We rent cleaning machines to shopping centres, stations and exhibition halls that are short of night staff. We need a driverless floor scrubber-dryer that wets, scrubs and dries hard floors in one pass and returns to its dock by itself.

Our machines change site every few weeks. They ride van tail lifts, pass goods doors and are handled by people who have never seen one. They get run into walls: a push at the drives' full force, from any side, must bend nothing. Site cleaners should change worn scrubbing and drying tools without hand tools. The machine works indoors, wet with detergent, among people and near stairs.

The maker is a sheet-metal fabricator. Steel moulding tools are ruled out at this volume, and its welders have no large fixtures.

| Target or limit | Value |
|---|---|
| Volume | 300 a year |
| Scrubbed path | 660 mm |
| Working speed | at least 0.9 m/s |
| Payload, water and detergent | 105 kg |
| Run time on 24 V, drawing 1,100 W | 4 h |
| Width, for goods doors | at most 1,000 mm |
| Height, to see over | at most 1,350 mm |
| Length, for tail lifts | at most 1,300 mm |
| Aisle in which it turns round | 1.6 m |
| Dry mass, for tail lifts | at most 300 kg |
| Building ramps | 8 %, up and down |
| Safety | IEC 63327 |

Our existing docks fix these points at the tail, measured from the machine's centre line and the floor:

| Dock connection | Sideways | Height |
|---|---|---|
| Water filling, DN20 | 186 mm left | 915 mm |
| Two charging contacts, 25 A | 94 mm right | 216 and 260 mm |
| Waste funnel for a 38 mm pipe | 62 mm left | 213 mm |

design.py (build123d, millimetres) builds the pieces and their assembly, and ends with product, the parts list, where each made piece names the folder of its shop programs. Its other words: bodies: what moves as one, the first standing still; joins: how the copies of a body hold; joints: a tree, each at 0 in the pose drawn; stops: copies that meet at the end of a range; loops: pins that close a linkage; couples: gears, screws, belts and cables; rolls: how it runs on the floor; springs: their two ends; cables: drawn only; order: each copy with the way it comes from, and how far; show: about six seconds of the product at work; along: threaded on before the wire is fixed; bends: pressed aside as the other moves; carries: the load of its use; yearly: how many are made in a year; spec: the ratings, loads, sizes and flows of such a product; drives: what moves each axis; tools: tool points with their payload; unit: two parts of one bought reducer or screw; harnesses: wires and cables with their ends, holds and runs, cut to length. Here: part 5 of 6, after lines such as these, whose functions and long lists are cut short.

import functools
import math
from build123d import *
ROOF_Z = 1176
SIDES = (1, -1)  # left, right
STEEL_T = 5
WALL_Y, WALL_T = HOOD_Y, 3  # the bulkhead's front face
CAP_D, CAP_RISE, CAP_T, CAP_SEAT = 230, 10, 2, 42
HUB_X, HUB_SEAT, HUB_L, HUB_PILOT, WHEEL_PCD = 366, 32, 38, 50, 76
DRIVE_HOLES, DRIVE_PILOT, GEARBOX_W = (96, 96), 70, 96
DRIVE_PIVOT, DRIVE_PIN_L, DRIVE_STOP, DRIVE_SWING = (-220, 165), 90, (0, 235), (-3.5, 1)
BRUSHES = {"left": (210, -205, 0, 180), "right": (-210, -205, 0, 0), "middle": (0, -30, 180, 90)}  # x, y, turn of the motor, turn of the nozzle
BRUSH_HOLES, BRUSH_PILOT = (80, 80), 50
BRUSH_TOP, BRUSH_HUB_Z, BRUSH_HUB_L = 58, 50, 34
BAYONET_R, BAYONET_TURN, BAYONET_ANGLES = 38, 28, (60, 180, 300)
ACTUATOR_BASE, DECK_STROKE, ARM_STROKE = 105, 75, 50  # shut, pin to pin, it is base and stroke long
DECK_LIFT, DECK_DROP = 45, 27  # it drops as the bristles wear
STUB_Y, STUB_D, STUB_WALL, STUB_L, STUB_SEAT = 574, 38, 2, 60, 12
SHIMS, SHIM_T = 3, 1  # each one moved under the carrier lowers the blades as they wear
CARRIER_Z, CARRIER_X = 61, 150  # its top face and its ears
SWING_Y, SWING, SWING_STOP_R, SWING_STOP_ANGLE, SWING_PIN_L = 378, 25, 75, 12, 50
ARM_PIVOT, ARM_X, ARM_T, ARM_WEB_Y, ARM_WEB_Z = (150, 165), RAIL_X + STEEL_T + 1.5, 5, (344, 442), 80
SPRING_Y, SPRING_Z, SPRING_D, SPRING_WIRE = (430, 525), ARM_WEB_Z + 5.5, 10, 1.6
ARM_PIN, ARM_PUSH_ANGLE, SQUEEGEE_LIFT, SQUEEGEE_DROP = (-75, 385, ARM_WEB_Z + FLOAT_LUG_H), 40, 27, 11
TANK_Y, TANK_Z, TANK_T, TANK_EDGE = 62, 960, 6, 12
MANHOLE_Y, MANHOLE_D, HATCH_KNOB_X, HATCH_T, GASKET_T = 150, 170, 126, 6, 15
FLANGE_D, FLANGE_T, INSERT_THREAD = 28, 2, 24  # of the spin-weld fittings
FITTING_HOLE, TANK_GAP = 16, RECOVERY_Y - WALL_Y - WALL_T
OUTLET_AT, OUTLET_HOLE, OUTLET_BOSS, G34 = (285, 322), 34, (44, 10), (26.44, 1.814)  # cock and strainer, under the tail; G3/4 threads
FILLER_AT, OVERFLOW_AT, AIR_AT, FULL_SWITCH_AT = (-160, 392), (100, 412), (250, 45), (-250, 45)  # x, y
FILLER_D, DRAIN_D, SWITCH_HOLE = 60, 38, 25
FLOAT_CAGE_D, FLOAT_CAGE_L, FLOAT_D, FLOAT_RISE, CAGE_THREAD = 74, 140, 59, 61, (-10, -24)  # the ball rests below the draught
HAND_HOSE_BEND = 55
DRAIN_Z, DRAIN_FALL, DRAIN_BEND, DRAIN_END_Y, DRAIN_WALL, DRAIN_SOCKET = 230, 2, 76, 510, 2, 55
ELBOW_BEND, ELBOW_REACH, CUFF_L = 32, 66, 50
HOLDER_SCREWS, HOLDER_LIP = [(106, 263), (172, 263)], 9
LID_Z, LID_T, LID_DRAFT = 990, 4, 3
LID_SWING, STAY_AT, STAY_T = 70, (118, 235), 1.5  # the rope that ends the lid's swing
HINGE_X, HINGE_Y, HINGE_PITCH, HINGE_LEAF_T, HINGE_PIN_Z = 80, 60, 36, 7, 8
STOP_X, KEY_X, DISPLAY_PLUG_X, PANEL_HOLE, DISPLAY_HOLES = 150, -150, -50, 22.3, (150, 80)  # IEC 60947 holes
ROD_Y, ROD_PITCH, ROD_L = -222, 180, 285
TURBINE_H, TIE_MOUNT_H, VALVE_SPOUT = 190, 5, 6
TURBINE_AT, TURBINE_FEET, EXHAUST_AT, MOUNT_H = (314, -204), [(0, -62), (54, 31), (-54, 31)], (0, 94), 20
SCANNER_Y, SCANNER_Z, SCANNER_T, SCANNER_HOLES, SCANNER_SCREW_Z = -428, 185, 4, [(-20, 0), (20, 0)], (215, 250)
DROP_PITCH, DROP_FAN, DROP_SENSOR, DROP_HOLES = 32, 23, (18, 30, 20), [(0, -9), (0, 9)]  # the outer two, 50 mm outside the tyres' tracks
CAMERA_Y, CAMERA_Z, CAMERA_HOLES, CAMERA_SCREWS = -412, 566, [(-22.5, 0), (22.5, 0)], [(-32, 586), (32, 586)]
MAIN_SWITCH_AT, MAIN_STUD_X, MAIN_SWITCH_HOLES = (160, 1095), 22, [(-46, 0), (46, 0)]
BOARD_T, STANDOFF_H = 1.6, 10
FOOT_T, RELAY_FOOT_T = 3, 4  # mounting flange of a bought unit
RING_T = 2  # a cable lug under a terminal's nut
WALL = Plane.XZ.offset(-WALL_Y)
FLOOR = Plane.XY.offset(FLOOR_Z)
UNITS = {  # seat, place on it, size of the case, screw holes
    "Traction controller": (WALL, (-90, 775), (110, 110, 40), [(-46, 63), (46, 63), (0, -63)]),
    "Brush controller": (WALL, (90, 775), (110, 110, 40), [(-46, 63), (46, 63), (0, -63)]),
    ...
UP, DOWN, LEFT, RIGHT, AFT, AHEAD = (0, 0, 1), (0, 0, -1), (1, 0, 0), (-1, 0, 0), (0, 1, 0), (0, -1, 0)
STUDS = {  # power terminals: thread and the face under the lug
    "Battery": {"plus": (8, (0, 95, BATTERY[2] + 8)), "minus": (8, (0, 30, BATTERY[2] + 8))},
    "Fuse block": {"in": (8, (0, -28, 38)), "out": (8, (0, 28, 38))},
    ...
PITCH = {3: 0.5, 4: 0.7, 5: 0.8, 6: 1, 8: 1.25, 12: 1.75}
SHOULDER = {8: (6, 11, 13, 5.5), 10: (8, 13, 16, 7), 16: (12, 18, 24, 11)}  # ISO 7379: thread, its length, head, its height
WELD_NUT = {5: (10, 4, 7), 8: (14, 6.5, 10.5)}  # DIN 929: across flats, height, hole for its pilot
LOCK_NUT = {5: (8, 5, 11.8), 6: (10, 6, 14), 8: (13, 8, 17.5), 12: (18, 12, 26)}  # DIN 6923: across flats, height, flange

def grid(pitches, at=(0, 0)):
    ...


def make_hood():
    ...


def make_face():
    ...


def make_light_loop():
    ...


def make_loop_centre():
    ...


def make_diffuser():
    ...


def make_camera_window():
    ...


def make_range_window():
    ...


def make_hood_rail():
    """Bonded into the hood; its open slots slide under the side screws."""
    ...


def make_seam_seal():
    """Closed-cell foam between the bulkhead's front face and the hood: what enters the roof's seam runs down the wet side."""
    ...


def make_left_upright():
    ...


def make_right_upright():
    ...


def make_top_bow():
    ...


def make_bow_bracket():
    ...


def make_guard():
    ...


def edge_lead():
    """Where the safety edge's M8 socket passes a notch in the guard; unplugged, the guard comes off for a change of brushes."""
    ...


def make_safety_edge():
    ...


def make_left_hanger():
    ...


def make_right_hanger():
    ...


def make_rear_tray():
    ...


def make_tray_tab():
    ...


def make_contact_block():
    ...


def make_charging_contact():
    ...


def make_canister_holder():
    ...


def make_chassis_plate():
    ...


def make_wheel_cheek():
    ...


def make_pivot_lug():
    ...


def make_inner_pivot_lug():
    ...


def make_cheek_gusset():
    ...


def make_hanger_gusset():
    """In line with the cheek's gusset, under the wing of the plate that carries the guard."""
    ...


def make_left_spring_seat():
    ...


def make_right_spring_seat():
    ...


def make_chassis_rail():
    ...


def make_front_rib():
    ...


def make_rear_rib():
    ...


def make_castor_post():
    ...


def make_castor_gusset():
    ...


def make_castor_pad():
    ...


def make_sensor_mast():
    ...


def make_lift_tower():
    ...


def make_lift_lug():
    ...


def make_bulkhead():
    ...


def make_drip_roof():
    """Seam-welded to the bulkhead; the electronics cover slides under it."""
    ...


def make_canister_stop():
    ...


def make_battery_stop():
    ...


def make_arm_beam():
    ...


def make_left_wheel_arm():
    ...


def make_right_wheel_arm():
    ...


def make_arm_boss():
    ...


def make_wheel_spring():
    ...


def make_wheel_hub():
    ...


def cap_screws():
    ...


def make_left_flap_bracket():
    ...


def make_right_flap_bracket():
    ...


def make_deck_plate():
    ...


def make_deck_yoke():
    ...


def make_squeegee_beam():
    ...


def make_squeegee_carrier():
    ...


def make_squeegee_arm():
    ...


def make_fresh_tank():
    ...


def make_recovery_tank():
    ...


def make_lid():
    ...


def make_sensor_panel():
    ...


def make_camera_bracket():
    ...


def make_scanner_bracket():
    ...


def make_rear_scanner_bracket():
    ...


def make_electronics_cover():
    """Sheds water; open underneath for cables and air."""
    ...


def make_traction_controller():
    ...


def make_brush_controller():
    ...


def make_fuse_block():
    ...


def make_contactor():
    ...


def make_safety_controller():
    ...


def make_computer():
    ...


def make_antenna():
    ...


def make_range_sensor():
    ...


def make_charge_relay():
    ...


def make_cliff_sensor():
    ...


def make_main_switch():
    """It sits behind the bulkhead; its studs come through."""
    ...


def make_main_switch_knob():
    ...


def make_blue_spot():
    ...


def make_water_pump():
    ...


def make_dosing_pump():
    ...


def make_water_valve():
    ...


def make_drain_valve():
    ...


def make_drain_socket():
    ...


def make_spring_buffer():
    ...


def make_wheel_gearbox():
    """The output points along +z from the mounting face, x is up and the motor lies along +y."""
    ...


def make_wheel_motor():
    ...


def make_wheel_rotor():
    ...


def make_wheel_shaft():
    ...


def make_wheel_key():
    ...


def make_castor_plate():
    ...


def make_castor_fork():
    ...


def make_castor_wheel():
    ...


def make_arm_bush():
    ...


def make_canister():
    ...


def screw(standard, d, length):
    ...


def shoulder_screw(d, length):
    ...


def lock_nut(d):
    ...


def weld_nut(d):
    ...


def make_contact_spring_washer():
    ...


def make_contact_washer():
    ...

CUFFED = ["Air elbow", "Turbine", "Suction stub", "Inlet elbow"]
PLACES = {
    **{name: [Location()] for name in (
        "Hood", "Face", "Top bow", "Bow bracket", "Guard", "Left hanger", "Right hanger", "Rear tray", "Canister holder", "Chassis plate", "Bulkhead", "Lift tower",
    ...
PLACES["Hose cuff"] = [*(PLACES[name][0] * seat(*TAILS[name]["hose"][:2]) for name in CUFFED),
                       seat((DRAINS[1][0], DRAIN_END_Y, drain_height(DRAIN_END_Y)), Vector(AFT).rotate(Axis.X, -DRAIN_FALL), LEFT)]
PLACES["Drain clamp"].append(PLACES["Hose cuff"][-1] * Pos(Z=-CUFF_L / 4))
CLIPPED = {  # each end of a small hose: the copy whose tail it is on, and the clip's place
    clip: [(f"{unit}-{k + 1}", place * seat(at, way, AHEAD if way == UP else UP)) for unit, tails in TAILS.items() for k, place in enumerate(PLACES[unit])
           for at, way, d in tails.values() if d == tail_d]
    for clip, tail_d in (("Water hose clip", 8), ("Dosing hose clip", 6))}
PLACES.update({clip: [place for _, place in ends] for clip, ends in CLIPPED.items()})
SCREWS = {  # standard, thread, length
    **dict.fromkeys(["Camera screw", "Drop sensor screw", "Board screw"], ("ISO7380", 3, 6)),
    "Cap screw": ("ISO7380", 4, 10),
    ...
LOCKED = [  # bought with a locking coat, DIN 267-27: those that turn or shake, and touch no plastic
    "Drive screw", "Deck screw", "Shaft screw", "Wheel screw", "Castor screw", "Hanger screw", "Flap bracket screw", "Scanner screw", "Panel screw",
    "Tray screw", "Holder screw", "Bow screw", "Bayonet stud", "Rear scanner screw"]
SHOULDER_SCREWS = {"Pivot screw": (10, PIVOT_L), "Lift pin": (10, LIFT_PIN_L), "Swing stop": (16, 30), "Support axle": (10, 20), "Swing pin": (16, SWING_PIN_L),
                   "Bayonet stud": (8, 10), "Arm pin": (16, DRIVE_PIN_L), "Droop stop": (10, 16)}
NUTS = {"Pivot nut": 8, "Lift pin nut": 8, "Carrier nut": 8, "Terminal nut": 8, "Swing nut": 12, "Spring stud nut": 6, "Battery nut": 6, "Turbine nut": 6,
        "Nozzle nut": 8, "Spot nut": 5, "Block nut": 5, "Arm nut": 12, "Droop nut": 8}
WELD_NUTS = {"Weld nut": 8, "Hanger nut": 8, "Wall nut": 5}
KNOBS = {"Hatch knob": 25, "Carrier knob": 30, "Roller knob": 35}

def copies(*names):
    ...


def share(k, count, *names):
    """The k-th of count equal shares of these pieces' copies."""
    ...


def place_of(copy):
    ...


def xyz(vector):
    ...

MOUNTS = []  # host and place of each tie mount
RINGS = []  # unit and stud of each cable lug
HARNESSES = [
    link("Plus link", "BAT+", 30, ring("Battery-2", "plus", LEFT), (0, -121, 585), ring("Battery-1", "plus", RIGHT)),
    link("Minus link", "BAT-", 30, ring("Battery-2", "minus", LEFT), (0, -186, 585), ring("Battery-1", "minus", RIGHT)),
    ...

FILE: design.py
def vacuum_hose(stops):
    (first, a), *middle, (last, b) = stops
    ends = [[body, xyz(cuff.origin + cuff.z_dir * CUFF_L / 2), xyz(cuff.z_dir * way)] for body, cuff, way in ((first, place_of(f"Hose cuff-{a}"), 1), (last, place_of(f"Hose cuff-{b}"), -1))]
    return {"d": STUB_D, "finish": "black rubber", "through": [ends[0], *(["frame", list(at), list(way)] for at, way in middle), ends[1]]}


def hand_hose():
    """Empties the recovery tank without power: unclip it, lower it, unscrew the plug."""
    cuff, top = place_of("Hose cuff-5"), place_of("Hose end-1").origin
    foot = cuff.origin + cuff.z_dir * CUFF_L / 2
    return {"d": DRAIN_D, "finish": "black rubber", "through": [["frame", xyz(foot), xyz(cuff.z_dir)], ["frame", xyz(foot + (0, HAND_HOSE_BEND, HAND_HOSE_BEND)), list(UP)],
                                                                ["frame", xyz(top - (0, 0, 300)), list(UP)], ["frame", xyz(top - (0, 0, CUFF_L / 2)), list(UP)]]}

def lid_stay():
    """Slack with the lid shut, taut at the end of its swing."""
    lower, upper = (place_of(f"{name} stay eye-1") for name in ("Lower", "Upper"))
    tip, out = (23, 0, STAY_T + 11.5), lambda eye: eye.x_dir + eye.z_dir
    return {"d": 2, "finish": "stainless steel", "through": [["frame", xyz(lower.from_local_coords(tip)), xyz(out(lower))], ["lid", xyz(upper.from_local_coords(tip)), xyz(-out(upper))]]}


PLACES["Tie mount"] = [place for _, place in MOUNTS]
PLACES["Terminal nut"] = [place_of(copy).location * Pos(*at) * Pos(Z=RING_T * RINGS.count((copy, stud)))
                          for name, studs in STUDS.items() for copy in copies(name) for stud, (_, at) in studs.items()]


def clips_on(*units):
    return [f"{clip}-{k}" for clip, ends in CLIPPED.items() for k, (host, _) in enumerate(ends, 1) if host in copies(*units)]


def mounts(*hosts):
    return [mount for mount, (host, _) in zip(copies("Tie mount"), MOUNTS) if host in hosts]


# Bill of materials

RED, GREY, GLOSS_BLACK = "#ee1625 plastic", "#3a3a3c paint", "#050505 plastic"
STEEL, STAINLESS, ALUMINIUM = "mild steel S235", "stainless steel 304", "aluminium 5052-H32"
CHASSIS = ["Chassis plate", "Wheel cheek", "Cheek gusset", "Chassis rail", "Front rib", "Rear rib", "Castor post", "Castor gusset", "Castor pad", "Tray tab", "Sensor mast", "Lift tower", "Battery stop", "Bulkhead", "Lift lug",
           "Pivot lug", "Inner pivot lug", "Hanger gusset", "Left spring seat", "Right spring seat", "Drip roof", "Canister stop"]
WHEEL_ARMS, SPRING_SEATS = ["Left wheel arm", "Right wheel arm"], ["Left spring seat", "Right spring seat"]
WELDED = [*CHASSIS, *WHEEL_ARMS, "Arm beam", "Arm boss", "Deck plate", "Deck yoke", "Deck lug", "Squeegee arm", "Arm lug", "Swing boss"]
MADE = {  # material, finish
    **dict.fromkeys([*CHASSIS, *WHEEL_ARMS, "Arm beam", "Arm boss", "Squeegee arm", "Arm lug", "Swing boss", "Squeegee carrier", "Deck link", "Left flap bracket", "Right flap bracket",
                     "Bow bracket", "Canister holder", "Battery clamp", "Scanner bracket", "Rear scanner bracket"], (STEEL, "#1c1c1e paint")),
    **dict.fromkeys(["Deck plate", "Deck yoke", "Deck lug", "Front strap", "Rear strap", "Flap clamp", "End washer", "Hinge backing"], (STAINLESS, "stainless steel")),
    **dict.fromkeys(["Left upright", "Right upright", "Top bow", "Rear tray"], (ALUMINIUM, GREY)),
    **dict.fromkeys(["Sensor panel", "Camera bracket", "Drop bracket", "Brush housing"], (ALUMINIUM, "#1c1c1e paint")),
    **dict.fromkeys(["Hood rail", "Electronics cover"], (ALUMINIUM, "aluminium")),
    **dict.fromkeys(["Hood", "Lid", "Wheel cap"], ("ABS", RED)),
    **dict.fromkeys(["Face", "Loop centre"], ("ABS", GLOSS_BLACK)),
    **dict.fromkeys(["Light loop", "Diffuser"], ("acrylic", "white plastic")),
    **dict.fromkeys(["Camera window", "Hatch"], ("acrylic", "clear")),
    **dict.fromkeys(["Front blade", "Rear blade"], ("rubber NR", "#d8202c rubber")),
    **dict.fromkeys(["End roller", "Support wheel"], ("acetal (POM)", "light grey plastic")),
    **dict.fromkeys(["Roller sleeve", "Carrier spacer"], ("stainless steel 303", "stainless steel")),
    **dict.fromkeys(["Brush hub", "Brush cone", "Suction stub"], ("aluminium 6061-T6", "aluminium")),
    **dict.fromkeys(["Cleaning board", "Light board"], ("FR4", "green plastic")),
    **dict.fromkeys(["Guard", "Left hanger", "Right hanger"], ("structural steel S355", "#2a2a2c paint")),
    "Range window": ("acrylic", "#3a3a3c plastic"),
    "Fresh tank": ("HDPE", RED),
    "Recovery tank": ("HDPE", "#2a2a2c plastic"),
    "Squeegee beam": ("aluminium 6061-T6", "#2a2a2c paint"),
    "Wheel hub": ("steel C45", "zinc steel"),
    "Wheel flap": ("rubber NBR", "light grey rubber"),
    "Splash skirt": ("rubber NBR", "black rubber"),
    **dict.fromkeys(["Hatch gasket", "Seam seal"], ("foam", "black rubber")),
    "Wheel spring": ("spring steel", "#1c1c1e paint"),
    "Contact block": ("phenolic laminate", "black plastic"),  # PF CC 201: it neither melts nor creeps
    "Charging contact": ("brass C360", "nickel"),
    "Drain pipe": (STAINLESS, "stainless steel"),
    "Centring spring": (STAINLESS, "stainless steel"),
}


def folder(name):
    return name.lower().replace(" ", "_")


def thread(male, d, start, end, points=((0, 0),), pitch=None):
    return [{"male": male, "d": d, "pitch": pitch or PITCH[d], "from": [x, y, start], "to": [x, y, end]} for x, y in points]


def bought(what, material, finish, grams=None, threads=(), **more):
    return {"bought": what, "material": material, "finish": finish, **({"grams": grams} if grams else {}), **({"threads": threads} if threads else {}), **more}


def studs(unit):
    return [t for d, (x, y, z) in STUDS[unit].values() for t in thread(True, d, z, z + 16, [(x, y)])]


CAST, BLACK = "aluminium A380", "black plastic"
WHEEL_DRIVE = "gear motor 24 V 300 W with bevel-planetary gearbox 40:1, spring brake 1.5 N m and encoder"
BRUSH_DRIVE = "gear motor 24 V 250 W with bevel-planetary gearbox 15:1, IP54"
ACTUATOR = "linear actuator 24 V 1000 N, 15 mm/s, stroke {}, with limit switches and potentiometer"
CASTOR = "apparatus swivel castor with plate and non-marking 100 mm wheel, 200 kg"
WHEEL = "drive wheel 300 x 50, solid polyurethane tyre on an aluminium centre tapped for a cap, 250 kg"
BRUSH = "disc scrubbing brush 240, polypropylene bristles, bayonet back"
HINGE = "friction torque hinge, 5 N m, four countersunk holes"
STOP = "emergency stop switch IP67, 22 mm, mushroom 40 mm, with a screw-on block of 2 NC contacts"
KEY = "panel key switch 22 mm, 2 positions, 1 NO, 24 V 6 A"
ISOLATOR = "battery isolator switch 48 V 150 A, lockable"
FLOAT = "screw-on float cage 74 x 130 with hollow float ball 59"
BOUGHT = {
    **{name: {"bought": f"{standard} M{d}x{length}" + " thread lock" * (name in LOCKED), "material": STAINLESS, "finish": "stainless steel"} for name, (standard, d, length) in SCREWS.items()},
    **{name: bought(f"locking nut M{d} with ribbed flange, class 8", "bolt steel 23MnB4", "zinc steel", threads=thread(False, d, 0, LOCK_NUT[d][1])) for name, d in NUTS.items()},
    **{name: bought(f"shoulder screw {d} x {length}, M{SHOULDER[d][0]}, ISO 7379, 12.9" + ", thread lock" * (name in LOCKED), "alloy steel 42CrMo4", "zinc steel",
                    threads=thread(True, SHOULDER[d][0], 0, -SHOULDER[d][1])) for name, (d, length) in SHOULDER_SCREWS.items()},
    **{name: bought(f"low star grip 40 with M8x{stud} stud", "PA6", BLACK, 32, thread(True, 8, 0, -stud)) for name, stud in KNOBS.items()},
    "Guard screw": bought("{} M{}x{} nylon patch".format(*SCREWS["Guard screw"]), STAINLESS, "stainless steel"),  # DIN 267-28: it locks again after a change of brushes
    "Battery rod": {"bought": f"ROD M6x{ROD_L}"},
    **{name: bought(f"hexagon weld nut M{d}, DIN 929", STEEL, "#1c1c1e paint", threads=thread(False, d, 0, WELD_NUT[d][1])) for name, d in WELD_NUTS.items()},
    "Blade shim": bought("stainless shim washer 8 x 14 x 1, DIN 988", STAINLESS, "stainless steel"),
    "Knob washer": bought("large washer M8, ISO 7093, A2", STAINLESS, "stainless steel"),
    "Tank washer": bought("heavy washer M8, DIN 7349, A2", STAINLESS, "stainless steel"),
    **{name: bought(f"spring anchor M6 with eye, {SPRING_Z - z:g} high", STAINLESS, "stainless steel", threads=thread(True, 6, 0, -13))
       for name, z in (("Arm spring stud", ARM_WEB_Z), ("Carrier spring stud", CARRIER_Z))},
    "Contact washer": bought("large washer M6, ISO 7093, nickel-plated brass", "brass C260", "nickel"),
    "Cliff washer": bought("washer M5, ISO 7089, A2", STAINLESS, "stainless steel"),
    "Contact spring washer": bought("conical spring washer M6, DIN 6796, stainless", "stainless spring steel 301", "stainless steel"),
    "Standoff": bought("hexagon standoff M3 x 10, male-female", "brass C360", "nickel", 2, thread(True, 3, 0, -6) + thread(False, 3, STANDOFF_H, STANDOFF_H - 7)),
    "Link bush": bought("flanged plain bearing 10 x 12 x 9, polymer", "acetal (POM)", "dark grey plastic"),
    "Swing bush": bought("flanged plain bearing 16 x 18 x 12, polymer", "acetal (POM)", "dark grey plastic"),
    "Arm bush": bought("flanged plain bearing 16 x 18 x 17, polymer", "acetal (POM)", "dark grey plastic"),
    "Wheel gearbox": bought(WHEEL_DRIVE, CAST, "dark grey paint", 2600, thread(False, 8, 0, -18, grid(DRIVE_HOLES))),
    "Wheel motor": bought(WHEEL_DRIVE, STEEL, "black paint", 2300),
    "Wheel rotor": bought(WHEEL_DRIVE, "steel C45", "copper", 1400),
    "Wheel brake": bought(WHEEL_DRIVE, STEEL, "zinc steel", 800),  # closed by springs; 60 N m at the wheel
    "Wheel encoder": bought(WHEEL_DRIVE, "PA6", BLACK, 60),  # 1024 pulses
    "Wheel gear": bought(WHEEL_DRIVE, "case-hardening steel 16MnCr5", "steel", 740),
    "Wheel bearing": bought(WHEEL_DRIVE, "bearing steel 100Cr6", "steel", 116),
    "Wheel seal": bought(WHEEL_DRIVE, "rubber NBR", "black rubber", 12),
    "Wheel shaft": bought(WHEEL_DRIVE, "steel C45", "steel", 700, thread(False, 8, HUB_L - 0.5, HUB_L - 22)),
    "Wheel key": bought(WHEEL_DRIVE, "steel C45", "steel", 12),
    "Wheel centre": bought(WHEEL, CAST, "dark grey paint", 1600, thread(False, 4, CAP_SEAT, CAP_SEAT - 11, cap_screws())),
    "Tyre": bought(WHEEL, "TPU", "#303032 rubber", 1500),
    "Castor plate": bought(CASTOR, STEEL, "dark grey paint", 295),
    "Castor fork": bought(CASTOR, STEEL, "dark grey paint", 360),
    "Castor wheel": bought(CASTOR, "PA6", "dark grey plastic", 198),
    "Brush gearbox": bought(BRUSH_DRIVE, CAST, "dark grey paint", 1600, thread(False, 8, 0, 18, grid(BRUSH_HOLES))),
    "Brush motor": bought(BRUSH_DRIVE, STEEL, "black paint", 2300),
    "Brush rotor": bought(BRUSH_DRIVE, "steel C45", "copper", 1300),
    "Brush gear": bought(BRUSH_DRIVE, "case-hardening steel 16MnCr5", "steel", 490),
    "Brush bearing": bought(BRUSH_DRIVE, "bearing steel 100Cr6", "steel", 80),
    "Brush seal": bought(BRUSH_DRIVE, "rubber NBR", "black rubber", 9),
    "Brush shaft": bought(BRUSH_DRIVE, "stainless steel 420", "steel", 350, thread(False, 8, BRUSH_HUB_L - 0.5, BRUSH_HUB_L - 22)),
    "Brush key": bought(BRUSH_DRIVE, "stainless steel 420", "steel", 7),
    "Brush back": bought(BRUSH, "PP", BLACK, 340),
    "Bristles": bought(BRUSH, "PP", "dark grey plastic", 280),
    "Deck actuator": bought(ACTUATOR.format(DECK_STROKE), CAST, "aluminium", 800),
    "Deck rod": bought(ACTUATOR.format(DECK_STROKE), STAINLESS, "stainless steel", 155),
    "Squeegee actuator": bought(ACTUATOR.format(ARM_STROKE), CAST, "aluminium", 760),
    "Squeegee rod": bought(ACTUATOR.format(ARM_STROKE), STAINLESS, "stainless steel", 130),
    "Battery": bought("LiFePO4 battery pack 24 V 104 Ah, with protection (BMS) that wakes on charge, thermistor and fused charge port", "ABS", BLACK, 24000, studs("Battery")),
    "Fuse block": bought("fuse block 32 V: main fuse 100 A, control fuse 5 A", "PBT-GF30", BLACK, 140, studs("Fuse block")),
    "Contactor": bought("safety contactor 24 V 150 A, with mirror contact", "PBT-GF30", BLACK, 430, studs("Contactor")),
    "Main switch": bought(ISOLATOR, "PBT-GF30", BLACK, 220, studs("Main switch") + thread(False, 5, -WALL_T, -WALL_T - 10, MAIN_SWITCH_HOLES)),
    "Main switch knob": bought(ISOLATOR, "PA6", "red plastic", 25),
    "Charge relay": bought("solid-state charge relay 24 V 40 A (ideal diode), powered from its input, with signal contact, potted IP67, with leads", CAST, "black paint", 160),
    "Traction controller": bought("two-channel motor controller 24 V 2 x 40 A, with two-channel safe torque off, precharge from its key input, brake outputs, encoder inputs and CAN", CAST, "aluminium", 650, studs("Traction controller")),
    "Brush controller": bought("four-channel motor controller 24 V 4 x 30 A, with two-channel safe torque off, precharge from its key input and CAN", CAST, "aluminium", 650, studs("Brush controller")),
    "Safety controller": bought("safety controller 24 V 3 W, with speed and direction monitor, field select outputs and CAN", "PC-ABS", "yellow plastic", 290),
    "Computer": bought("fanless computer 24 V 25 W, with IMU, CAN, USB and WLAN on an SMA socket", CAST, "black paint", 1100),
    "Antenna": bought("WLAN antenna 2.4 and 5 GHz, with SMA lead", "ABS", BLACK, 45),
    **dict.fromkeys(["Scanner", "Rear scanner"], bought("safety laser scanner 24 V 4 W, 270 degrees, four switched field sets", CAST, BLACK, 400, thread(False, 5, 0, -10, SCANNER_HOLES))),
    "Cliff sensor": bought("infrared floor distance sensor 24 V 0.6 W, IP67, with lead", "PC-ABS", BLACK, 25),
    "Drop sensor": bought("laser time-of-flight floor sensor 24 V 0.7 W, range 2 m, output on only while it sees the floor, with lead", "PC-ABS", BLACK, 25, thread(False, 3, 0, 6, DROP_HOLES)),
    "Safety edge": bought("pressure-sensitive safety edge 52 x 10, self-adhesive, with 8.2 kOhm end resistor and sealed M8 socket", "rubber EPDM", "#2a2a2c rubber", 440),
    "Camera": bought("stereo depth camera, USB 5 V 2 W", CAST, "black paint", 72, thread(False, 3, 0, 6, CAMERA_HOLES)),
    "Range sensor": bought("infrared time-of-flight range sensor, USB 5 V 2 W", "PC-ABS", BLACK, 60),
    "Display": bought("touch display 7 inch, USB-C 5 V 4 W, IP65", "PC-ABS", BLACK, 420, thread(False, 5, 0, 10, grid(DISPLAY_HOLES))),
    "Blue spot": bought("LED signal lamp 24 V 3 W, blue", CAST, "black paint", 110),
    "Blue lens": bought("LED signal lamp 24 V 3 W, blue", "PC", "#2222ff plastic", 15),
    "Stop button": bought(STOP, "PA6", "yellow plastic", 20, thread(True, 22, 0, -13, pitch=1.5)),
    "Stop head": bought(STOP, "PA6", "red plastic", 15),
    "Key switch": bought(KEY, "zinc", "chrome", 45, thread(True, 22, 0, -13, pitch=1.5)),
    "Key": bought(KEY, "brass C360", "nickel", 20),
    **{name: bought(unit, "PA6", BLACK, 30, thread(False, 22, -LID_T, -13, pitch=1.5)) for name, unit in (("Stop contacts", STOP), ("Key contacts", KEY))},
    "Turbine": bought("bypass suction turbine 24 V 500 W, 18 kPa, with silencer", CAST, "zinc steel", 2700),
    "Turbine mount": bought("vibration mount 20 x 20, two M6 studs", "rubber NR", "black rubber", 18, thread(True, 6, 0, -18) + thread(True, 6, MOUNT_H, MOUNT_H + 18)),
    "Water pump": bought("diaphragm pump 24 V 30 W, 3 l/min, with built-in bypass relief at 2 bar", "PP", BLACK, 650),
    **{name: bought(what, "PP", "grey plastic", grams, thread(True, G34[0], 0, -14, pitch=G34[1]))
       for name, what, grams in (("Strainer", "bowl strainer G3/4 with stop cock, for 8 mm hose", 110), ("Drain cock", "ball cock G3/4 with 25 mm hose tail", 60))},
    "Dosing pump": bought("peristaltic dosing pump 24 V 5 W", "PP", "white plastic", 220),
    "Water valve": bought("solenoid water valve 24 V 7 W, normally closed", "PA6", BLACK, 210, thread(False, 8, -VALVE_SPOUT, 18 - VALVE_SPOUT)),
    "Drain valve": bought("motorised drain valve DN32, 24 V 5 W, spring return", "PVC", "grey plastic", 520),
    "Drain socket": bought("flanged pipe socket DN32 with 38 mm hose tail", "PVC", "grey plastic"),
    "Hose end": bought("drain hose cuff 38 with screw plug", "rubber EPDM", "black rubber"),
    "Hose clip": bought("snap-in pipe clip 46, for M8", "PP", BLACK),
    "Valve elbow": bought("swivel hose elbow, M8, for 8 mm hose", "acetal (POM)", "white plastic", 7, thread(True, 8, 0, -14)),
    "Nozzle": bought("elbow nozzle with a 1.2 mm jet, M8, for 8 mm hose", "brass C360", "nickel", 42, thread(True, 8, 0, -14)),
    "Distributor": bought("cross nozzle with a 1.2 mm jet, M8, for 8 mm hoses", "brass C360", "nickel", 49, thread(True, 8, 0, -14)),
    "Drain hose": bought("EPDM hose 38 x 46", "rubber EPDM", "black rubber"),
    "Drain clamp": bought("worm drive hose clip 32-50, DIN 3017", STAINLESS, "stainless steel"),
    "Water hose clip": bought("stepless one-ear hose clip 11.9", STAINLESS, "stainless steel", 2),
    "Dosing hose clip": bought("stepless one-ear hose clip 8.7", STAINLESS, "stainless steel", 1),
    "Skirt clamp": bought("worm drive band clip 250-280, DIN 3017", STAINLESS, "stainless steel"),
    "Canister": bought("detergent canister 3 l, with suction lance", "HDPE", "#e4e4e4 plastic", 190),
    "Tank insert": bought("spin-weld insert M8, blind", "HDPE", BLACK, 9, thread(False, 8, 0, -INSERT_THREAD)),
    "Tank boss": bought("spin-weld boss M8, blind", "HDPE", BLACK, 14, thread(False, 8, TANK_GAP, TANK_GAP - INSERT_THREAD)),
    "Outlet boss": bought("spin-weld socket G3/4", "HDPE", BLACK, threads=thread(False, G34[0], OUTLET_BOSS[1], -TANK_T, pitch=G34[1])),
    "Drain spigot": bought("spin-weld hose spigot 38", "HDPE", BLACK),
    "Filler neck": bought("spin-weld filler neck S60 x 6", "HDPE", BLACK, threads=thread(True, FILLER_D, 4, 22, pitch=6)),
    "Filler cap": bought("vented cap S60 x 6", "HDPE", BLACK, threads=thread(False, FILLER_D, 6, 22, pitch=6)),
    "Dock coupling": bought("spin-weld filling coupling DN20, with check valve and float shut-off valve", "HDPE", BLACK),
    **{name: bought(f"float level switch 24 V, reed contact, {kind}, M16 x 1.5 with its seal", "PP", "white plastic", 25, thread(True, 16, 0, -10, pitch=1.5))
       for name, kind in (("Level switch", "side entry"), ("Full switch", "top entry, stem 90"))},
    "Switch boss": bought("spin-weld socket M16 x 1.5", "HDPE", BLACK, threads=thread(False, 16, FOOT_T, -TANK_T, pitch=1.5)),
    "Air elbow": bought("weld-on hose elbow 38 with threaded tail", "HDPE", BLACK, threads=thread(True, STUB_D, *CAGE_THREAD, pitch=1.5)),
    "Overflow elbow": bought("weld-on hose elbow 38", "HDPE", BLACK),
    "Inlet elbow": bought("solvent-weld hose elbow 38", "ABS", BLACK),
    "Hose cuff": bought("push-on cuff for 38 mm vacuum hose", "rubber EPDM", "black rubber"),
    "Float cage": bought(FLOAT, "HDPE", BLACK, threads=thread(False, STUB_D, *CAGE_THREAD, pitch=1.5)),
    "Float ball": bought(FLOAT, "PP", "white plastic", 41),
    "Debris basket": bought("strainer basket 170 x 110", "PP", "grey plastic"),
    "Lid buffer": bought("rubber buffer 40 x 30, M8 stud", "rubber NR", "black rubber", 60, thread(True, 8, 0, -23)),
    "Spring buffer": bought("rubber buffer 40 x 30, 70 Shore A, 270 N/mm, M8 x 10 stud", "rubber NR", "black rubber", 55, thread(True, 8, 0, -10)),
    "Lid bumper": bought("self-adhesive rubber bumper 14 x 7", "rubber NBR", "light grey rubber"),
    "Hinge fixed leaf": bought(HINGE, "zinc", "black paint", 85),
    "Hinge moving leaf": bought(HINGE, "zinc", "black paint", 65),
    **{name: bought(f"swaged eye for M{d}, on the lid's stay of 2 mm stainless rope", STAINLESS, "stainless steel") for name, d in (("Upper stay eye", 5), ("Lower stay eye", 8))},
    "Tie mount": bought("self-adhesive cable tie mount 18 x 18", "ABS", BLACK),
    "Slot grommet": bought("oval rubber grommet 104 x 38, for 5 mm plate", "rubber EPDM", "black rubber"),
    "Floor grommet": bought("open rubber grommet, 35 mm hole, for 5 mm plate", "rubber EPDM", "black rubber"),
    "Wall grommet": bought("open rubber grommet, 35 mm hole, for 3 mm sheet", "rubber EPDM", "black rubber"),
}


# Bodies, joins and joints

def joint(name, parent, copy, kind="hinge", **more):
    """A joint on a copy's own z axis; it moves the body of its name."""
    return {"name": name, "type": kind, "on": parent, "moves": name, "at": xyz(place_of(copy).origin), "axis": xyz(place_of(copy).z_dir), **more}


def joined(pieces, hosts, kind):
    return [[piece, hosts[k * len(hosts) // len(pieces)], kind] for k, piece in enumerate(pieces)]


HANDS = list(enumerate(("left", "right")))
ENDS = list(enumerate(("front", "rear")))
LINKS = list(enumerate(("lower left link", "upper left link", "lower right link", "upper right link")))
LUGS, BUSHES, PIVOTS, PIVOT_NUTS = (copies(name) for name in ("Lift lug", "Link bush", "Pivot screw", "Pivot nut"))
FRESH_FITTINGS = [*copies("Tank insert", "Outlet boss", "Filler neck", "Dock coupling", "Overflow elbow"), "Switch boss-1", copies("Tank boss")[-1]]
RECOVERY_FITTINGS = [*copies("Tank boss")[:-1], *copies("Drain spigot", "Air elbow"), "Switch boss-2"]
WHEEL_UNIT, BRUSH_UNIT, CASTOR_UNIT = ([name for name, piece in BOUGHT.items() if piece["bought"] == unit] for unit in (WHEEL_DRIVE, BRUSH_DRIVE, CASTOR))
GEARED = [*((f"{hand} wheel", f"{hand} wheel arm", "Wheel", k + 1, 40 * SIDES[k]) for k, hand in HANDS), *((f"{name} brush", "deck", "Brush", k + 1, -15) for k, name in enumerate(BRUSHES))]

BODIES = {
    "frame": ["Chassis plate-1"],
    **{f"{hand} wheel": [*share(k, 2, "Wheel shaft", "Wheel gear", "Wheel key", "Wheel hub", "Wheel centre", "Tyre", "Wheel screw", "Wheel cap", "Cap screw", "End washer"), *share(k, 5, "Shaft screw")] for k, hand in HANDS},
    **{f"{hand} wheel arm": [f"{WHEEL_ARMS[k]}-1", f"Spring buffer-{k + 1}", *share(k, 2, "Arm beam", "Arm boss", "Arm bush", "Wheel gearbox", "Wheel motor", "Wheel brake", "Wheel encoder", "Wheel bearing",
                                                                                    "Wheel seal", "Drive screw")] for k, hand in HANDS},
    **{f"{name} castor": share(k, 2, "Castor fork") for k, name in ENDS},
    **{f"{name} castor wheel": share(k, 2, "Castor wheel") for k, name in ENDS},
    **{name: [f"Deck link-{k + 1}", BUSHES[k], BUSHES[k + 4]] for k, name in LINKS},
    "deck": [*copies("Deck plate", "Deck yoke", "Deck lug", "Brush gearbox", "Brush motor", "Brush bearing", "Brush seal", "Brush housing", "Deck screw", "Splash skirt", "Skirt clamp",
                     "Nozzle", "Distributor", "Nozzle nut"), *PIVOTS[4:8], *PIVOT_NUTS[4:8], "Lift pin-3", "Lift pin nut-3", *clips_on("Nozzle", "Distributor")],
    **{f"{name} brush": [*share(k, 3, "Brush shaft", "Brush gear", "Brush key", "Brush hub", "Brush cone", "Bayonet stud", "Brush back", "Bristles"), *share(k + 2, 5, "Shaft screw")]
       for k, name in enumerate(BRUSHES)},
    **{f"{name} rotor": [f"{unit} rotor-{k}"] for name, _, unit, k, _ in GEARED},
    "deck actuator": ["Deck actuator-1"],
    "deck lift": ["Deck rod-1"],
    "squeegee actuator": ["Squeegee actuator-1"],
    "squeegee lift": ["Squeegee rod-1"],
    "squeegee arm": [*copies("Squeegee arm", "Arm lug", "Swing boss", "Swing bush", "Arm spring stud"), *BUSHES[8:], "Spring stud nut-1", "Lift pin-4", "Lift pin nut-4"],
    "squeegee": [*copies("Squeegee carrier", "Squeegee beam", "Swing pin", "Swing nut", "Swing stop", "Support axle", "Carrier nut", "Carrier spring stud", "Carrier spacer", "Blade shim",
                         "Carrier knob", "Suction stub", "Front blade", "Rear blade", "Front strap", "Rear strap", "Strap screw", "Roller sleeve", "Knob washer", "Roller knob"),
                 "Spring stud nut-2", "Hose cuff-3"],
    **{f"{hand} end roller": share(k, 2, "End roller") for k, hand in HANDS},
    **{f"{hand} support wheel": share(k, 2, "Support wheel") for k, hand in HANDS},
    "lid": [*copies("Lid", "Lid bumper", "Hinge moving leaf", "Hinge backing", "Display", "Display screw", "Stop button", "Key switch", "Stop contacts", "Key contacts", "Lid screw",
                    "Upper stay eye"), *mounts("Lid-1")],
    "stop button": ["Stop head-1"],
    "key": ["Key-1"],
    "main switch": ["Main switch knob-1"],
    "float": ["Float ball-1"],
}

JOINS = [
    *joined([*copies("Wheel cheek", "Cheek gusset", "Chassis rail", "Front rib", "Rear rib", "Castor post", "Castor gusset", "Tray tab", "Sensor mast", "Lift tower", "Battery stop", "Bulkhead",
                     "Pivot lug", "Inner pivot lug", "Hanger gusset", *SPRING_SEATS, "Canister stop"), *LUGS[2:]], ["Chassis plate-1"], "weld"),
    *joined(copies("Arm boss", "Arm beam"), 2 * copies(*WHEEL_ARMS), "weld"),
    *joined(copies("Arm boss"), copies("Arm beam"), "weld"),
    *joined(copies("Hanger gusset"), copies("Wheel cheek"), "weld"),
    *joined(copies("Arm bush"), copies("Arm boss"), "press"),
    *joined(copies("Wheel cheek") + ["Castor post-1"], ["Front rib-1"], "weld"),
    *joined(copies("Chassis rail") + ["Castor post-2"], ["Rear rib-1"], "weld"),
    *joined(copies("Castor pad"), copies("Castor post"), "weld"),
    *joined(copies("Cheek gusset", "Castor gusset"), [*copies("Wheel cheek"), "Castor post-2"], "weld"),
    *joined(copies("Weld nut", "Wall nut", "Drip roof", *SPRING_SEATS), ["Bulkhead-1"], "weld"),
    *joined(copies("Seam seal", "Safety edge"), copies("Bulkhead", "Guard"), "glue"),
    *joined(copies("Hanger nut"), ["Chassis plate-1"], "weld"),
    *joined([*LUGS[:2], "Sensor mast-1"], ["Lift tower-1"], "weld"),
    *joined(copies("Deck plate", "Deck lug"), ["Deck yoke-1"], "weld"),
    *joined(copies("Arm lug", "Swing boss"), ["Squeegee arm-1"], "weld"),
    *joined(FRESH_FITTINGS, ["Fresh tank-1"], "weld"),
    *joined(RECOVERY_FITTINGS, ["Recovery tank-1"], "weld"),
    *joined(BUSHES[:8], 2 * copies("Deck link"), "press"),
    *joined(copies("Hose cuff"), [*copies(*CUFFED), "Drain pipe-2"], "press"),
    ["Hose clip-1", "Hose end-1", "clamp"],
    *joined(BUSHES[8:], ["Squeegee arm-1"], "press"),
    *joined(copies("Swing bush"), ["Swing boss-1"], "press"),
    *joined(copies("Face", "Hood rail", "Range window"), ["Hood-1"], "glue"),
    *joined(copies("Diffuser", "Camera window"), ["Face-1"], "glue"),
    *joined(copies("Light loop", "Loop centre"), ["Diffuser-1"], "glue"),
    *([mount, host, "glue"] for mount, (host, _) in zip(copies("Tie mount"), MOUNTS)),
    *joined(copies("Lid bumper"), ["Lid-1"], "glue"),
    *joined(["Hatch gasket-1", "Inlet elbow-1"], ["Hatch-1"], "glue"),
    *joined(copies("Suction stub", "Drain pipe"), copies("Squeegee beam", "Drain valve", "Drain socket"), "glue"),
    *joined(copies("Splash skirt"), copies("Brush housing"), "press"),  # by its band clip
    *joined(copies("Skirt clamp"), copies("Splash skirt"), "clamp"),
    *joined(copies("Drain valve", "Drain socket", "Drain spigot"), 2 * copies("Drain hose"), "press"),
    *joined(copies("Drain clamp")[:4], copies("Drain hose"), "clamp"),
    ["Drain clamp-5", "Hose cuff-5", "clamp"],
    *joined(copies(*CLIPPED), [host for ends in CLIPPED.values() for host, _ in ends], "clamp"),
    *joined(copies("Canister", "Debris basket"), copies("Canister holder", "Recovery tank"), "rests"),
]

ACROSS = list(LEFT)
JOINTS = [
    # A wheel sinks where the floor between the castors is hollow, as at the foot of a ramp
    *(joint(f"{hand} wheel arm", "frame", f"Arm boss-{k + 1}", axis=ACROSS, range=list(DRIVE_SWING)) for k, hand in HANDS),
    *(joint(f"{hand} wheel", f"{hand} wheel arm", f"Wheel shaft-{k + 1}", axis=ACROSS) for k, hand in HANDS),
    *(joint(f"{name} castor", "frame", f"Castor fork-{k + 1}") for k, name in ENDS),
    *(joint(f"{name} castor wheel", f"{name} castor", f"Castor wheel-{k + 1}") for k, name in ENDS),
    *(joint(name, "frame", f"Deck link-{k + 1}", axis=ACROSS) for k, name in LINKS),
    joint("deck", "lower left link", BUSHES[4]),
    joint("deck actuator", "frame", "Deck actuator-1", axis=ACROSS),
    joint("deck lift", "deck actuator", "Deck rod-1", "slide", range=[-DECK_LIFT, DECK_DROP]),
    *(joint(f"{name} brush", "deck", f"Brush gearbox-{k + 1}") for k, name in enumerate(BRUSHES)),
    *(joint(f"{name} rotor", body, f"{unit} rotor-{k}") for name, body, unit, k, _ in GEARED),
    joint("squeegee arm", "frame", BUSHES[8]),
    joint("squeegee actuator", "frame", "Squeegee actuator-1", axis=ACROSS),
    joint("squeegee lift", "squeegee actuator", "Squeegee rod-1", "slide", range=[-SQUEEGEE_LIFT, SQUEEGEE_DROP]),
    joint("squeegee", "squeegee arm", "Swing boss-1", range=[-SWING, SWING]),
    *(joint(f"{hand} end roller", "squeegee", f"End roller-{k + 1}") for k, hand in HANDS),
    *(joint(f"{hand} support wheel", "squeegee", f"Support wheel-{k + 1}", axis=ACROSS) for k, hand in HANDS),
    joint("lid", "frame", "Lid-1", at=[HINGE_X, HINGE_Y, ROOF_Z + HINGE_PIN_Z], axis=ACROSS, range=[0, LID_SWING], holds_by=["Hinge fixed leaf-1", "Hinge moving leaf-1"]),
    joint("stop button", "lid", "Stop head-1", "slide", range=[-5, 0], holds_by=["Stop button-1", "Stop head-1"]),
    joint("key", "lid", "Key-1", range=[0, 90], holds_by=["Key switch-1", "Key-1"]),
    joint("main switch", "frame", "Main switch knob-1", range=[0, 90], holds_by=copies("Main switch", "Main switch knob")),
    joint("float", "frame", "Float ball-1", "slide", range=[0, FLOAT_RISE], holds_by="load"),
]


# Order of assembly

def put(pieces, way=UP, travel=80, **more):
    """One step: a piece's copies, or a list of copies."""
    return {"put": copies(pieces) if isinstance(pieces, str) else pieces, "from": xyz(way), "travel": travel, **more}


def lead(pieces, *path):
    return {"put": pieces, "path": [xyz(move) for move in path]}


def fit(*pieces, way=1, travel=40):
    """Steps for copies that go in along their own axes."""
    ways = {}
    for k, piece in enumerate(pieces):
        for copy in copies(piece) if isinstance(piece, str) else piece:
            ways.setdefault((k, *xyz(place_of(copy).z_dir * way)), []).append(copy)
    return [put(group, key[1:], travel) for key, group in ways.items()]


def group(name, *steps):
    return {"group": name, "steps": list(steps)}


ORDER = [
    # Chassis weldment
    put("Chassis plate"),
    *(put(name, DOWN) for name in ("Wheel cheek", "Cheek gusset", "Hanger gusset", "Chassis rail", "Front rib", "Rear rib", "Castor post", "Castor gusset", "Castor pad", "Tray tab",
                                   "Pivot lug", "Inner pivot lug", LUGS[2:])),
    group("bulkhead", put("Bulkhead"), *fit("Weld nut")),
    *(put(name) for name in (["@bulkhead"], *SPRING_SEATS, "Sensor mast", "Lift tower", "Battery stop", "Canister stop")),
    put("Drip roof", AHEAD),
    put(LUGS[:2], DOWN, 20),
    *fit("Hanger nut", "Wall nut", "Slot grommet", "Floor grommet", copies("Wall grommet")[:-1]),
    put("Seam seal", AHEAD),
    *fit(mounts("Chassis plate-1", "Bulkhead-1", "Lift tower-1"), "Battery rod", share(1, 2, "Battery nut"), "Turbine mount", share(1, 2, "Turbine nut")),
    put("Canister holder", RIGHT, 100),
    *fit("Holder screw"),
    # Running gear
    *fit(copies("Spring buffer")[2:]),
    *(group(f"{hand} wheel arm", put(WHEEL_ARMS[k]), put(share(k, 2, "Arm beam"), (-SIDES[k], 0, 0)), *fit(share(k, 2, "Arm boss"), travel=80), *fit(share(k, 2, "Arm bush"), way=-1),
            *fit([f"Spring buffer-{k + 1}"], share(k, 2, "Wheel spring"))) for k, hand in HANDS),
    *(put([f"@{hand} wheel arm"], DOWN, 260) for _, hand in HANDS),
    *fit("Arm pin", travel=120),
    *fit("Arm nut", "Droop stop", "Droop nut"),
    *(put(share(k, 2, *WHEEL_UNIT), (-side, 0, 0), 60) for k, side in enumerate(SIDES)),
    *fit("Drive screw", "Wheel hub", "End washer", copies("Shaft screw")[:2]),
    put("Left flap bracket", LEFT),
    put("Right flap bracket", RIGHT),
    *fit("Flap bracket screw"),
    put("Wheel flap", AFT),
    put("Flap clamp", AFT),
    *(put(share(k, 2, "Wheel centre", "Tyre"), (side, 0, 0)) for k, side in enumerate(SIDES)),
    *fit("Flap screw", "Wheel screw", "Wheel cap", "Cap screw"),
    # Brush deck
    *(group(name, put([f"Deck link-{k + 1}"]), *fit([BUSHES[k], BUSHES[k + 4]], way=-1)) for k, name in LINKS),
    group("deck", put("Deck plate"), put("Deck yoke"), put("Deck lug"), put("Brush housing", DOWN), *fit("Nozzle", "Distributor", "Nozzle nut"),
          *fit(clips_on("Nozzle", "Distributor"), travel=15),
          *(put([f"@{name}"], (SIDES[k // 2], 0, 0), 30) for k, name in LINKS), *fit(PIVOTS[4:8], PIVOT_NUTS[4:8]),
          put(copies("Deck actuator", "Deck rod")), *fit(["Lift pin-3"], ["Lift pin nut-3"], travel=60),
          *(put(share(k, 3, *BRUSH_UNIT), UP, 48) for k in range(3)),
          *fit("Deck screw"), put("Brush hub", DOWN), *fit("Brush cone", copies("Shaft screw")[2:], "Bayonet stud"),
          put("Splash skirt", DOWN), put("Skirt clamp", DOWN)),
    put(["@deck"], DOWN, 560),
    *(lead(PIVOTS[2 * k:2 * k + 2], (-side * 45, 0, 0), (0, 90, 0), (0, 0, -300)) for k, side in enumerate(SIDES)),
    *fit(PIVOT_NUTS[:4]),
    *fit(["Lift pin-1"], ["Lift pin nut-1"], travel=60),
    # Pumps, valves, drains and turbine
    *fit(*(name for name, unit in UNITS.items() if unit[0] is FLOOR), "Floor screw", "Turbine", share(0, 2, "Turbine nut"), "Drain hose"),
    lead(["Valve elbow-1"], (0, 0, -20), (0, 125, 0), (0, 0, -300)),
    lead(copies("Drain pipe"), (0, 0, -DRAIN_SOCKET - STEEL_T - 1), (15, 130, 0), (0, 0, -320)),
    *(put(copies("Drain clamp")[k:4:2], UP, 120) for k in range(2)),
    # Squeegee arm and castors
    group("arm", put("Squeegee arm"), put("Swing boss"), put("Arm lug"), *fit("Swing bush", BUSHES[8:], way=-1), *fit("Arm spring stud", ["Spring stud nut-1"]),
          put("Squeegee carrier", DOWN), *fit("Swing pin", "Swing stop", "Swing nut", "Support wheel", "Support axle", "Carrier nut", "Carrier spring stud", ["Spring stud nut-2"], travel=80),
          put("Centring spring", LEFT, 30)),
    put(["@arm"], DOWN, 200),
    *fit(PIVOTS[8:], PIVOT_NUTS[8:]),
    put(copies("Squeegee actuator", "Squeegee rod"), AFT, 60),
    *fit(["Lift pin-2", "Lift pin-4"], travel=90),
    *fit(["Lift pin nut-2", "Lift pin nut-4"], travel=20),
    *(put(share(k, 2, *CASTOR_UNIT), DOWN) for k, _ in ENDS),
    *fit("Castor screw"),
    # Scanners, charge relay and cliff sensors
    group("rear scanner", put("Rear scanner bracket"), put("Rear scanner", DOWN), *fit(share(0, 2, "Rear scanner screw"))),
    put(["@rear scanner"], DOWN, 30),
    *fit(share(1, 2, "Rear scanner screw")),
    lead(["Charge relay-1"], (0, 0, -45), (-40, 0, 0), (0, 0, -260)),
    *fit("Cliff sensor", "Cliff washer", "Under screw", travel=25),
    group("scanner", put("Scanner bracket"), put("Scanner", DOWN), *fit(share(0, 2, "Scanner screw"))),
    put(["@scanner"], AHEAD),
    *fit(share(1, 2, "Scanner screw")),
    # Guard and rear tray
    put("Left hanger", LEFT),
    put("Right hanger", RIGHT),
    *(lead(share(k, 2, "Hanger screw"), (0, 0, 40), (side * 100, 0, 0)) for k, side in enumerate(SIDES)),
    group("guard", put("Guard"), put("Safety edge", edge_lead().z_dir)),
    put(["@guard"], AHEAD, 500),
    group("tray", put("Rear tray"), *fit("Contact block", way=-1), *fit("Block screw", "Block nut", "Charging contact", "Contact washer", "Contact spring washer", "Contact screw")),
    put(["@tray"], AFT, 450),
    *fit("Guard screw", "Tray screw"),
    # Tanks
    group("fresh tank", put("Fresh tank"), *fit(FRESH_FITTINGS, ["Level switch-1"], "Filler cap", "Lid buffer", "Hose clip", "Clip screw", travel=100)),
    put(["@fresh tank"], UP, 900),
    group("recovery tank", put("Recovery tank"), *fit(RECOVERY_FITTINGS, ["Full switch-1"], travel=120),
          lead(copies("Float cage", "Float ball"), (0, 0, -40), (-AIR_AT[0], MANHOLE_Y - AIR_AT[1], 0), (0, 0, 250))),
    put(["@recovery tank"], UP, 800),
    *fit("Tank washer", "Tank screw", "Drain cock", ["Hose cuff-5"], ["Drain clamp-5"], "Hose end", travel=50),
    lead(["Strainer-1"], (0, 0, -30), (0, 20, 0), (0, 0, -300)),
    *fit(clips_on("Water pump", "Dosing pump"), travel=15),
    lead(clips_on("Water valve"), (-15, 0, 0), (0, 0, 100), (-450, 0, 0)),
    lead(clips_on("Valve elbow"), (0, 115, 0), (0, 0, -300)),
    lead(clips_on("Strainer"), (0, -15, 0), (60, 0, 0), (0, 0, -300)),
    put("Debris basket", UP, 130),
    group("hatch", put("Hatch"), put("Hatch gasket", DOWN), put(["Inlet elbow-1"])),
    put(["@hatch"]),
    *fit("Hatch knob", ["Hose cuff-1", "Hose cuff-2", "Hose cuff-4"]),
    # Electrics
    put(copies("Main switch", "Main switch knob"), AFT, 45),
    *fit(*(name for name, unit in UNITS.items() if unit[0] is WALL), "Wall screw", "Switch screw", share(0, 2, "Standoff"), "Cleaning board", share(0, 2, "Board screw")),
    group("drop sensors", put("Drop bracket"), *fit("Drop sensor", "Drop sensor screw")),
    group("sensors", put("Sensor panel"), *fit(copies("Wall grommet")[-1:], copies("Blue spot", "Blue lens"), mounts("Sensor panel-1")), put("Camera bracket", AHEAD),
          *fit(copies("Spot screw")[:-2], copies("Spot nut")[:-2]), put("Camera"), *fit("Camera screw", share(1, 2, "Standoff"))),
    put(["@sensors"], AHEAD),
    *fit("Panel screw"),
    put(["@drop sensors"], AHEAD),
    *fit(copies("Spot screw")[-2:], copies("Spot nut")[-2:], "Light board", share(1, 2, "Board screw")),
    lead(copies("Battery"), (0, 0, 30), (0, -450, 0)),
    *fit("Battery clamp", share(0, 2, "Battery nut")),
    *fit("Terminal nut", travel=20),
    # Bow and lid
    put("Bow bracket", AFT),
    *fit("Bow screw", mounts("Bow bracket-1")),
    put("Top bow", UP, 250),
    group("lid", put("Lid"), *fit("Display", "Upper stay eye", "Display screw", copies("Stop button", "Stop head"), copies("Key switch", "Key"), "Lid bumper", mounts("Lid-1")), *fit("Stop contacts", "Key contacts", way=-1),
          put("Hinge backing", DOWN), *(put(share(k, 2, "Hinge fixed leaf", "Hinge moving leaf")) for k, _ in HANDS), *fit("Lid screw")),
    *fit("Lower stay eye", "Stay screw"),
    put(["@lid"], UP, 250),
    *fit("Hinge screw", travel=20),
    put("Electronics cover", AHEAD, 130),
    *fit("Cover screw"),
    # Hood
    group("hood", put("Hood"), *(put(name, AFT, 450) for name in ("Face", "Diffuser", "Camera window", "Hood rail")), *(put(name, AHEAD) for name in ("Light loop", "Loop centre", "Range window"))),
    put(["@hood"], AHEAD, 500),
    put("Left upright", LEFT),
    put("Right upright", RIGHT),
    *fit("Side screw"),
    # What the operator fits
    group("canister", put("Canister"), *fit(clips_on("Canister"), travel=15)),
    lead(["@canister"], (0, 0, HOLDER_LIP + 1), (-130, 0, 0)),
    *(put(share(k, 3, "Brush back", "Bristles"), DOWN, DECK_LIFT, turn={"at": [x, y, 0], "axis": list(UP), "angle": BAYONET_TURN}) for k, (x, y, *_) in enumerate(BRUSHES.values())),
    group("squeegee", put("Squeegee beam"), put("Suction stub"), put("Front blade", AHEAD), put("Front strap", AHEAD), put("Rear blade", AFT), put("Rear strap", AFT),
          *fit("Strap screw", "Roller sleeve", "End roller", "Knob washer", "Roller knob", "Carrier spacer", *(share(k, SHIMS, "Blade shim") for k in range(SHIMS)), "Carrier knob", ["Hose cuff-3"], travel=50)),
    put(["@squeegee"], AFT, 200),
]

if __name__ == "__main__":
    assembly = Compound(children=[
        *[place * make_hood() for place in PLACES["Hood"]],  # Hood
        *[place * make_face() for place in PLACES["Face"]],  # Face
        *[place * make_top_bow() for place in PLACES["Top bow"]],  # Top bow
        *[place * make_bow_bracket() for place in PLACES["Bow bracket"]],  # Bow bracket
        *[place * make_guard() for place in PLACES["Guard"]],  # Guard
        *[place * make_left_hanger() for place in PLACES["Left hanger"]],  # Left hanger
        *[place * make_right_hanger() for place in PLACES["Right hanger"]],  # Right hanger
        *[place * make_rear_tray() for place in PLACES["Rear tray"]],  # Rear tray
        *[place * make_canister_holder() for place in PLACES["Canister holder"]],  # Canister holder
        *[place * make_chassis_plate() for place in PLACES["Chassis plate"]],  # Chassis plate
        *[place * make_bulkhead() for place in PLACES["Bulkhead"]],  # Bulkhead
        *[place * make_lift_tower() for place in PLACES["Lift tower"]],  # Lift tower
        *[place * make_left_flap_bracket() for place in PLACES["Left flap bracket"]],  # Left flap bracket
        *[place * make_right_flap_bracket() for place in PLACES["Right flap bracket"]],  # Right flap bracket
        *[place * make_deck_plate() for place in PLACES["Deck plate"]],  # Deck plate
        *[place * make_deck_yoke() for place in PLACES["Deck yoke"]],  # Deck yoke
        *[place * make_squeegee_beam() for place in PLACES["Squeegee beam"]],  # Squeegee beam
        *[place * make_squeegee_carrier() for place in PLACES["Squeegee carrier"]],  # Squeegee carrier
        *[place * make_squeegee_arm() for place in PLACES["Squeegee arm"]],  # Squeegee arm
        *[place * make_fresh_tank() for place in PLACES["Fresh tank"]],  # Fresh tank

        *[place * make_recovery_tank() for place in PLACES["Recovery tank"]],  # Recovery tank
        *[place * make_lid() for place in PLACES["Lid"]],  # Lid
        *[place * make_sensor_panel() for place in PLACES["Sensor panel"]],  # Sensor panel
        *[place * make_camera_bracket() for place in PLACES["Camera bracket"]],  # Camera bracket
        *[place * make_scanner_bracket() for place in PLACES["Scanner bracket"]],  # Scanner bracket
        *[place * make_electronics_cover() for place in PLACES["Electronics cover"]],  # Electronics cover
        *[place * make_rear_scanner_bracket() for place in PLACES["Rear scanner bracket"]],  # Rear scanner bracket
        *[place * make_seam_seal() for place in PLACES["Seam seal"]],  # Seam seal
        *[place * make_safety_edge() for place in PLACES["Safety edge"]],  # Safety edge
        *[place * make_drip_roof() for place in PLACES["Drip roof"]],  # Drip roof
        *[place * make_canister_stop() for place in PLACES["Canister stop"]],  # Canister stop
        *[place * make_left_wheel_arm() for place in PLACES["Left wheel arm"]],  # Left wheel arm
        *[place * make_right_wheel_arm() for place in PLACES["Right wheel arm"]],  # Right wheel arm
        *[place * make_traction_controller() for place in PLACES["Traction controller"]],  # Traction controller
        *[place * make_brush_controller() for place in PLACES["Brush controller"]],  # Brush controller
        *[place * make_fuse_block() for place in PLACES["Fuse block"]],  # Fuse block
        *[place * make_contactor() for place in PLACES["Contactor"]],  # Contactor
        *[place * make_safety_controller() for place in PLACES["Safety controller"]],  # Safety controller
        *[place * make_computer() for place in PLACES["Computer"]],  # Computer
        *[place * make_antenna() for place in PLACES["Antenna"]],  # Antenna
        *[place * make_blue_spot() for place in PLACES["Blue spot"]],  # Blue spot
        *[place * make_water_pump() for place in PLACES["Water pump"]],  # Water pump
        *[place * make_dosing_pump() for place in PLACES["Dosing pump"]],  # Dosing pump
        *[place * make_water_valve() for place in PLACES["Water valve"]],  # Water valve
        *[place * make_drain_valve() for place in PLACES["Drain valve"]],  # Drain valve
        *[place * make_range_sensor() for place in PLACES["Range sensor"]],  # Range sensor
        *[place * make_drain_socket() for place in PLACES["Drain socket"]],  # Drain socket
        *[place * make_charge_relay() for place in PLACES["Charge relay"]],  # Charge relay
        *[place * make_cliff_sensor() for place in PLACES["Cliff sensor"]],  # Cliff sensor
        *[place * make_main_switch() for place in PLACES["Main switch"]],  # Main switch
        *[place * make_main_switch_knob() for place in PLACES["Main switch knob"]],  # Main switch knob
        *[place * make_light_loop() for place in PLACES["Light loop"]],  # Light loop
        *[place * make_loop_centre() for place in PLACES["Loop centre"]],  # Loop centre
        *[place * make_diffuser() for place in PLACES["Diffuser"]],  # Diffuser
        *[place * make_camera_window() for place in PLACES["Camera window"]],  # Camera window
        *[place * make_range_window() for place in PLACES["Range window"]],  # Range window
        *[place * make_hood_rail() for place in PLACES["Hood rail"]],  # Hood rail
        *[place * make_left_upright() for place in PLACES["Left upright"]],  # Left upright
        *[place * make_right_upright() for place in PLACES["Right upright"]],  # Right upright
        *[place * screw(*SCREWS["Side screw"]) for place in PLACES["Side screw"]],  # Side screw
        *[place * weld_nut(WELD_NUTS["Weld nut"]) for place in PLACES["Weld nut"]],  # Weld nut
        *[place * screw(*SCREWS["Bow screw"]) for place in PLACES["Bow screw"]],  # Bow screw
        *[place * screw(*SCREWS["Guard screw"]) for place in PLACES["Guard screw"]],  # Guard screw
        *[place * screw(*SCREWS["Hanger screw"]) for place in PLACES["Hanger screw"]],  # Hanger screw
        *[place * weld_nut(WELD_NUTS["Hanger nut"]) for place in PLACES["Hanger nut"]],  # Hanger nut
        *[place * make_tray_tab() for place in PLACES["Tray tab"]],  # Tray tab
        *[place * screw(*SCREWS["Tray screw"]) for place in PLACES["Tray screw"]],  # Tray screw
        *[place * make_contact_block() for place in PLACES["Contact block"]],  # Contact block
        *[place * make_charging_contact() for place in PLACES["Charging contact"]],  # Charging contact
        *[place * make_contact_washer() for place in PLACES["Contact washer"]],  # Contact washer
        *[place * make_contact_spring_washer() for place in PLACES["Contact spring washer"]],  # Contact spring washer
        *[place * screw(*SCREWS["Contact screw"]) for place in PLACES["Contact screw"]],  # Contact screw
        *[place * screw(*SCREWS["Block screw"]) for place in PLACES["Block screw"]],  # Block screw
        *[place * lock_nut(NUTS["Block nut"]) for place in PLACES["Block nut"]],  # Block nut
        *[place * screw(*SCREWS["Holder screw"]) for place in PLACES["Holder screw"]],  # Holder screw
        *[place * make_canister() for place in PLACES["Canister"]],  # Canister
        *[place * make_wheel_cheek() for place in PLACES["Wheel cheek"]],  # Wheel cheek
        *[place * make_cheek_gusset() for place in PLACES["Cheek gusset"]],  # Cheek gusset
        *[place * make_pivot_lug() for place in PLACES["Pivot lug"]],  # Pivot lug
        *[place * make_inner_pivot_lug() for place in PLACES["Inner pivot lug"]],  # Inner pivot lug
        *[place * make_hanger_gusset() for place in PLACES["Hanger gusset"]],  # Hanger gusset
        *[place * make_left_spring_seat() for place in PLACES["Left spring seat"]],  # Left spring seat
        *[place * make_right_spring_seat() for place in PLACES["Right spring seat"]],  # Right spring seat
        *[place * make_chassis_rail() for place in PLACES["Chassis rail"]],  # Chassis rail
        *[place * make_front_rib() for place in PLACES["Front rib"]],  # Front rib
        *[place * make_rear_rib() for place in PLACES["Rear rib"]],  # Rear rib
        *[place * make_castor_post() for place in PLACES["Castor post"]],  # Castor post
        *[place * make_castor_gusset() for place in PLACES["Castor gusset"]],  # Castor gusset
        *[place * make_castor_pad() for place in PLACES["Castor pad"]],  # Castor pad
        *[place * make_sensor_mast() for place in PLACES["Sensor mast"]],  # Sensor mast
        *[place * make_battery_stop() for place in PLACES["Battery stop"]],  # Battery stop
        *[place * make_lift_lug() for place in PLACES["Lift lug"]],  # Lift lug
        *[place * make_castor_plate() for place in PLACES["Castor plate"]],  # Castor plate
        *[place * make_castor_fork() for place in PLACES["Castor fork"]],  # Castor fork
        *[place * make_castor_wheel() for place in PLACES["Castor wheel"]],  # Castor wheel
        *[place * screw(*SCREWS["Castor screw"]) for place in PLACES["Castor screw"]],  # Castor screw
        *[place * make_arm_boss() for place in PLACES["Arm boss"]],  # Arm boss
        *[place * make_arm_beam() for place in PLACES["Arm beam"]],  # Arm beam
        *[place * make_arm_bush() for place in PLACES["Arm bush"]],  # Arm bush
        *[place * shoulder_screw(*SHOULDER_SCREWS["Arm pin"]) for place in PLACES["Arm pin"]],  # Arm pin
        *[place * shoulder_screw(*SHOULDER_SCREWS["Droop stop"]) for place in PLACES["Droop stop"]],  # Droop stop
        *[place * lock_nut(NUTS["Arm nut"]) for place in PLACES["Arm nut"]],  # Arm nut
        *[place * lock_nut(NUTS["Droop nut"]) for place in PLACES["Droop nut"]],  # Droop nut
        *[place * make_wheel_spring() for place in PLACES["Wheel spring"]],  # Wheel spring
        *[place * make_spring_buffer() for place in PLACES["Spring buffer"]],  # Spring buffer
        *[place * make_wheel_gearbox() for place in PLACES["Wheel gearbox"]],  # Wheel gearbox
        *[place * make_wheel_motor() for place in PLACES["Wheel motor"]],  # Wheel motor
        *[place * make_wheel_shaft() for place in PLACES["Wheel shaft"]],  # Wheel shaft
        *[place * make_wheel_key() for place in PLACES["Wheel key"]],  # Wheel key
        *[place * make_wheel_hub() for place in PLACES["Wheel hub"]],  # Wheel hub
        *[place * make_wheel_rotor() for place in PLACES["Wheel rotor"]],  # Wheel rotor
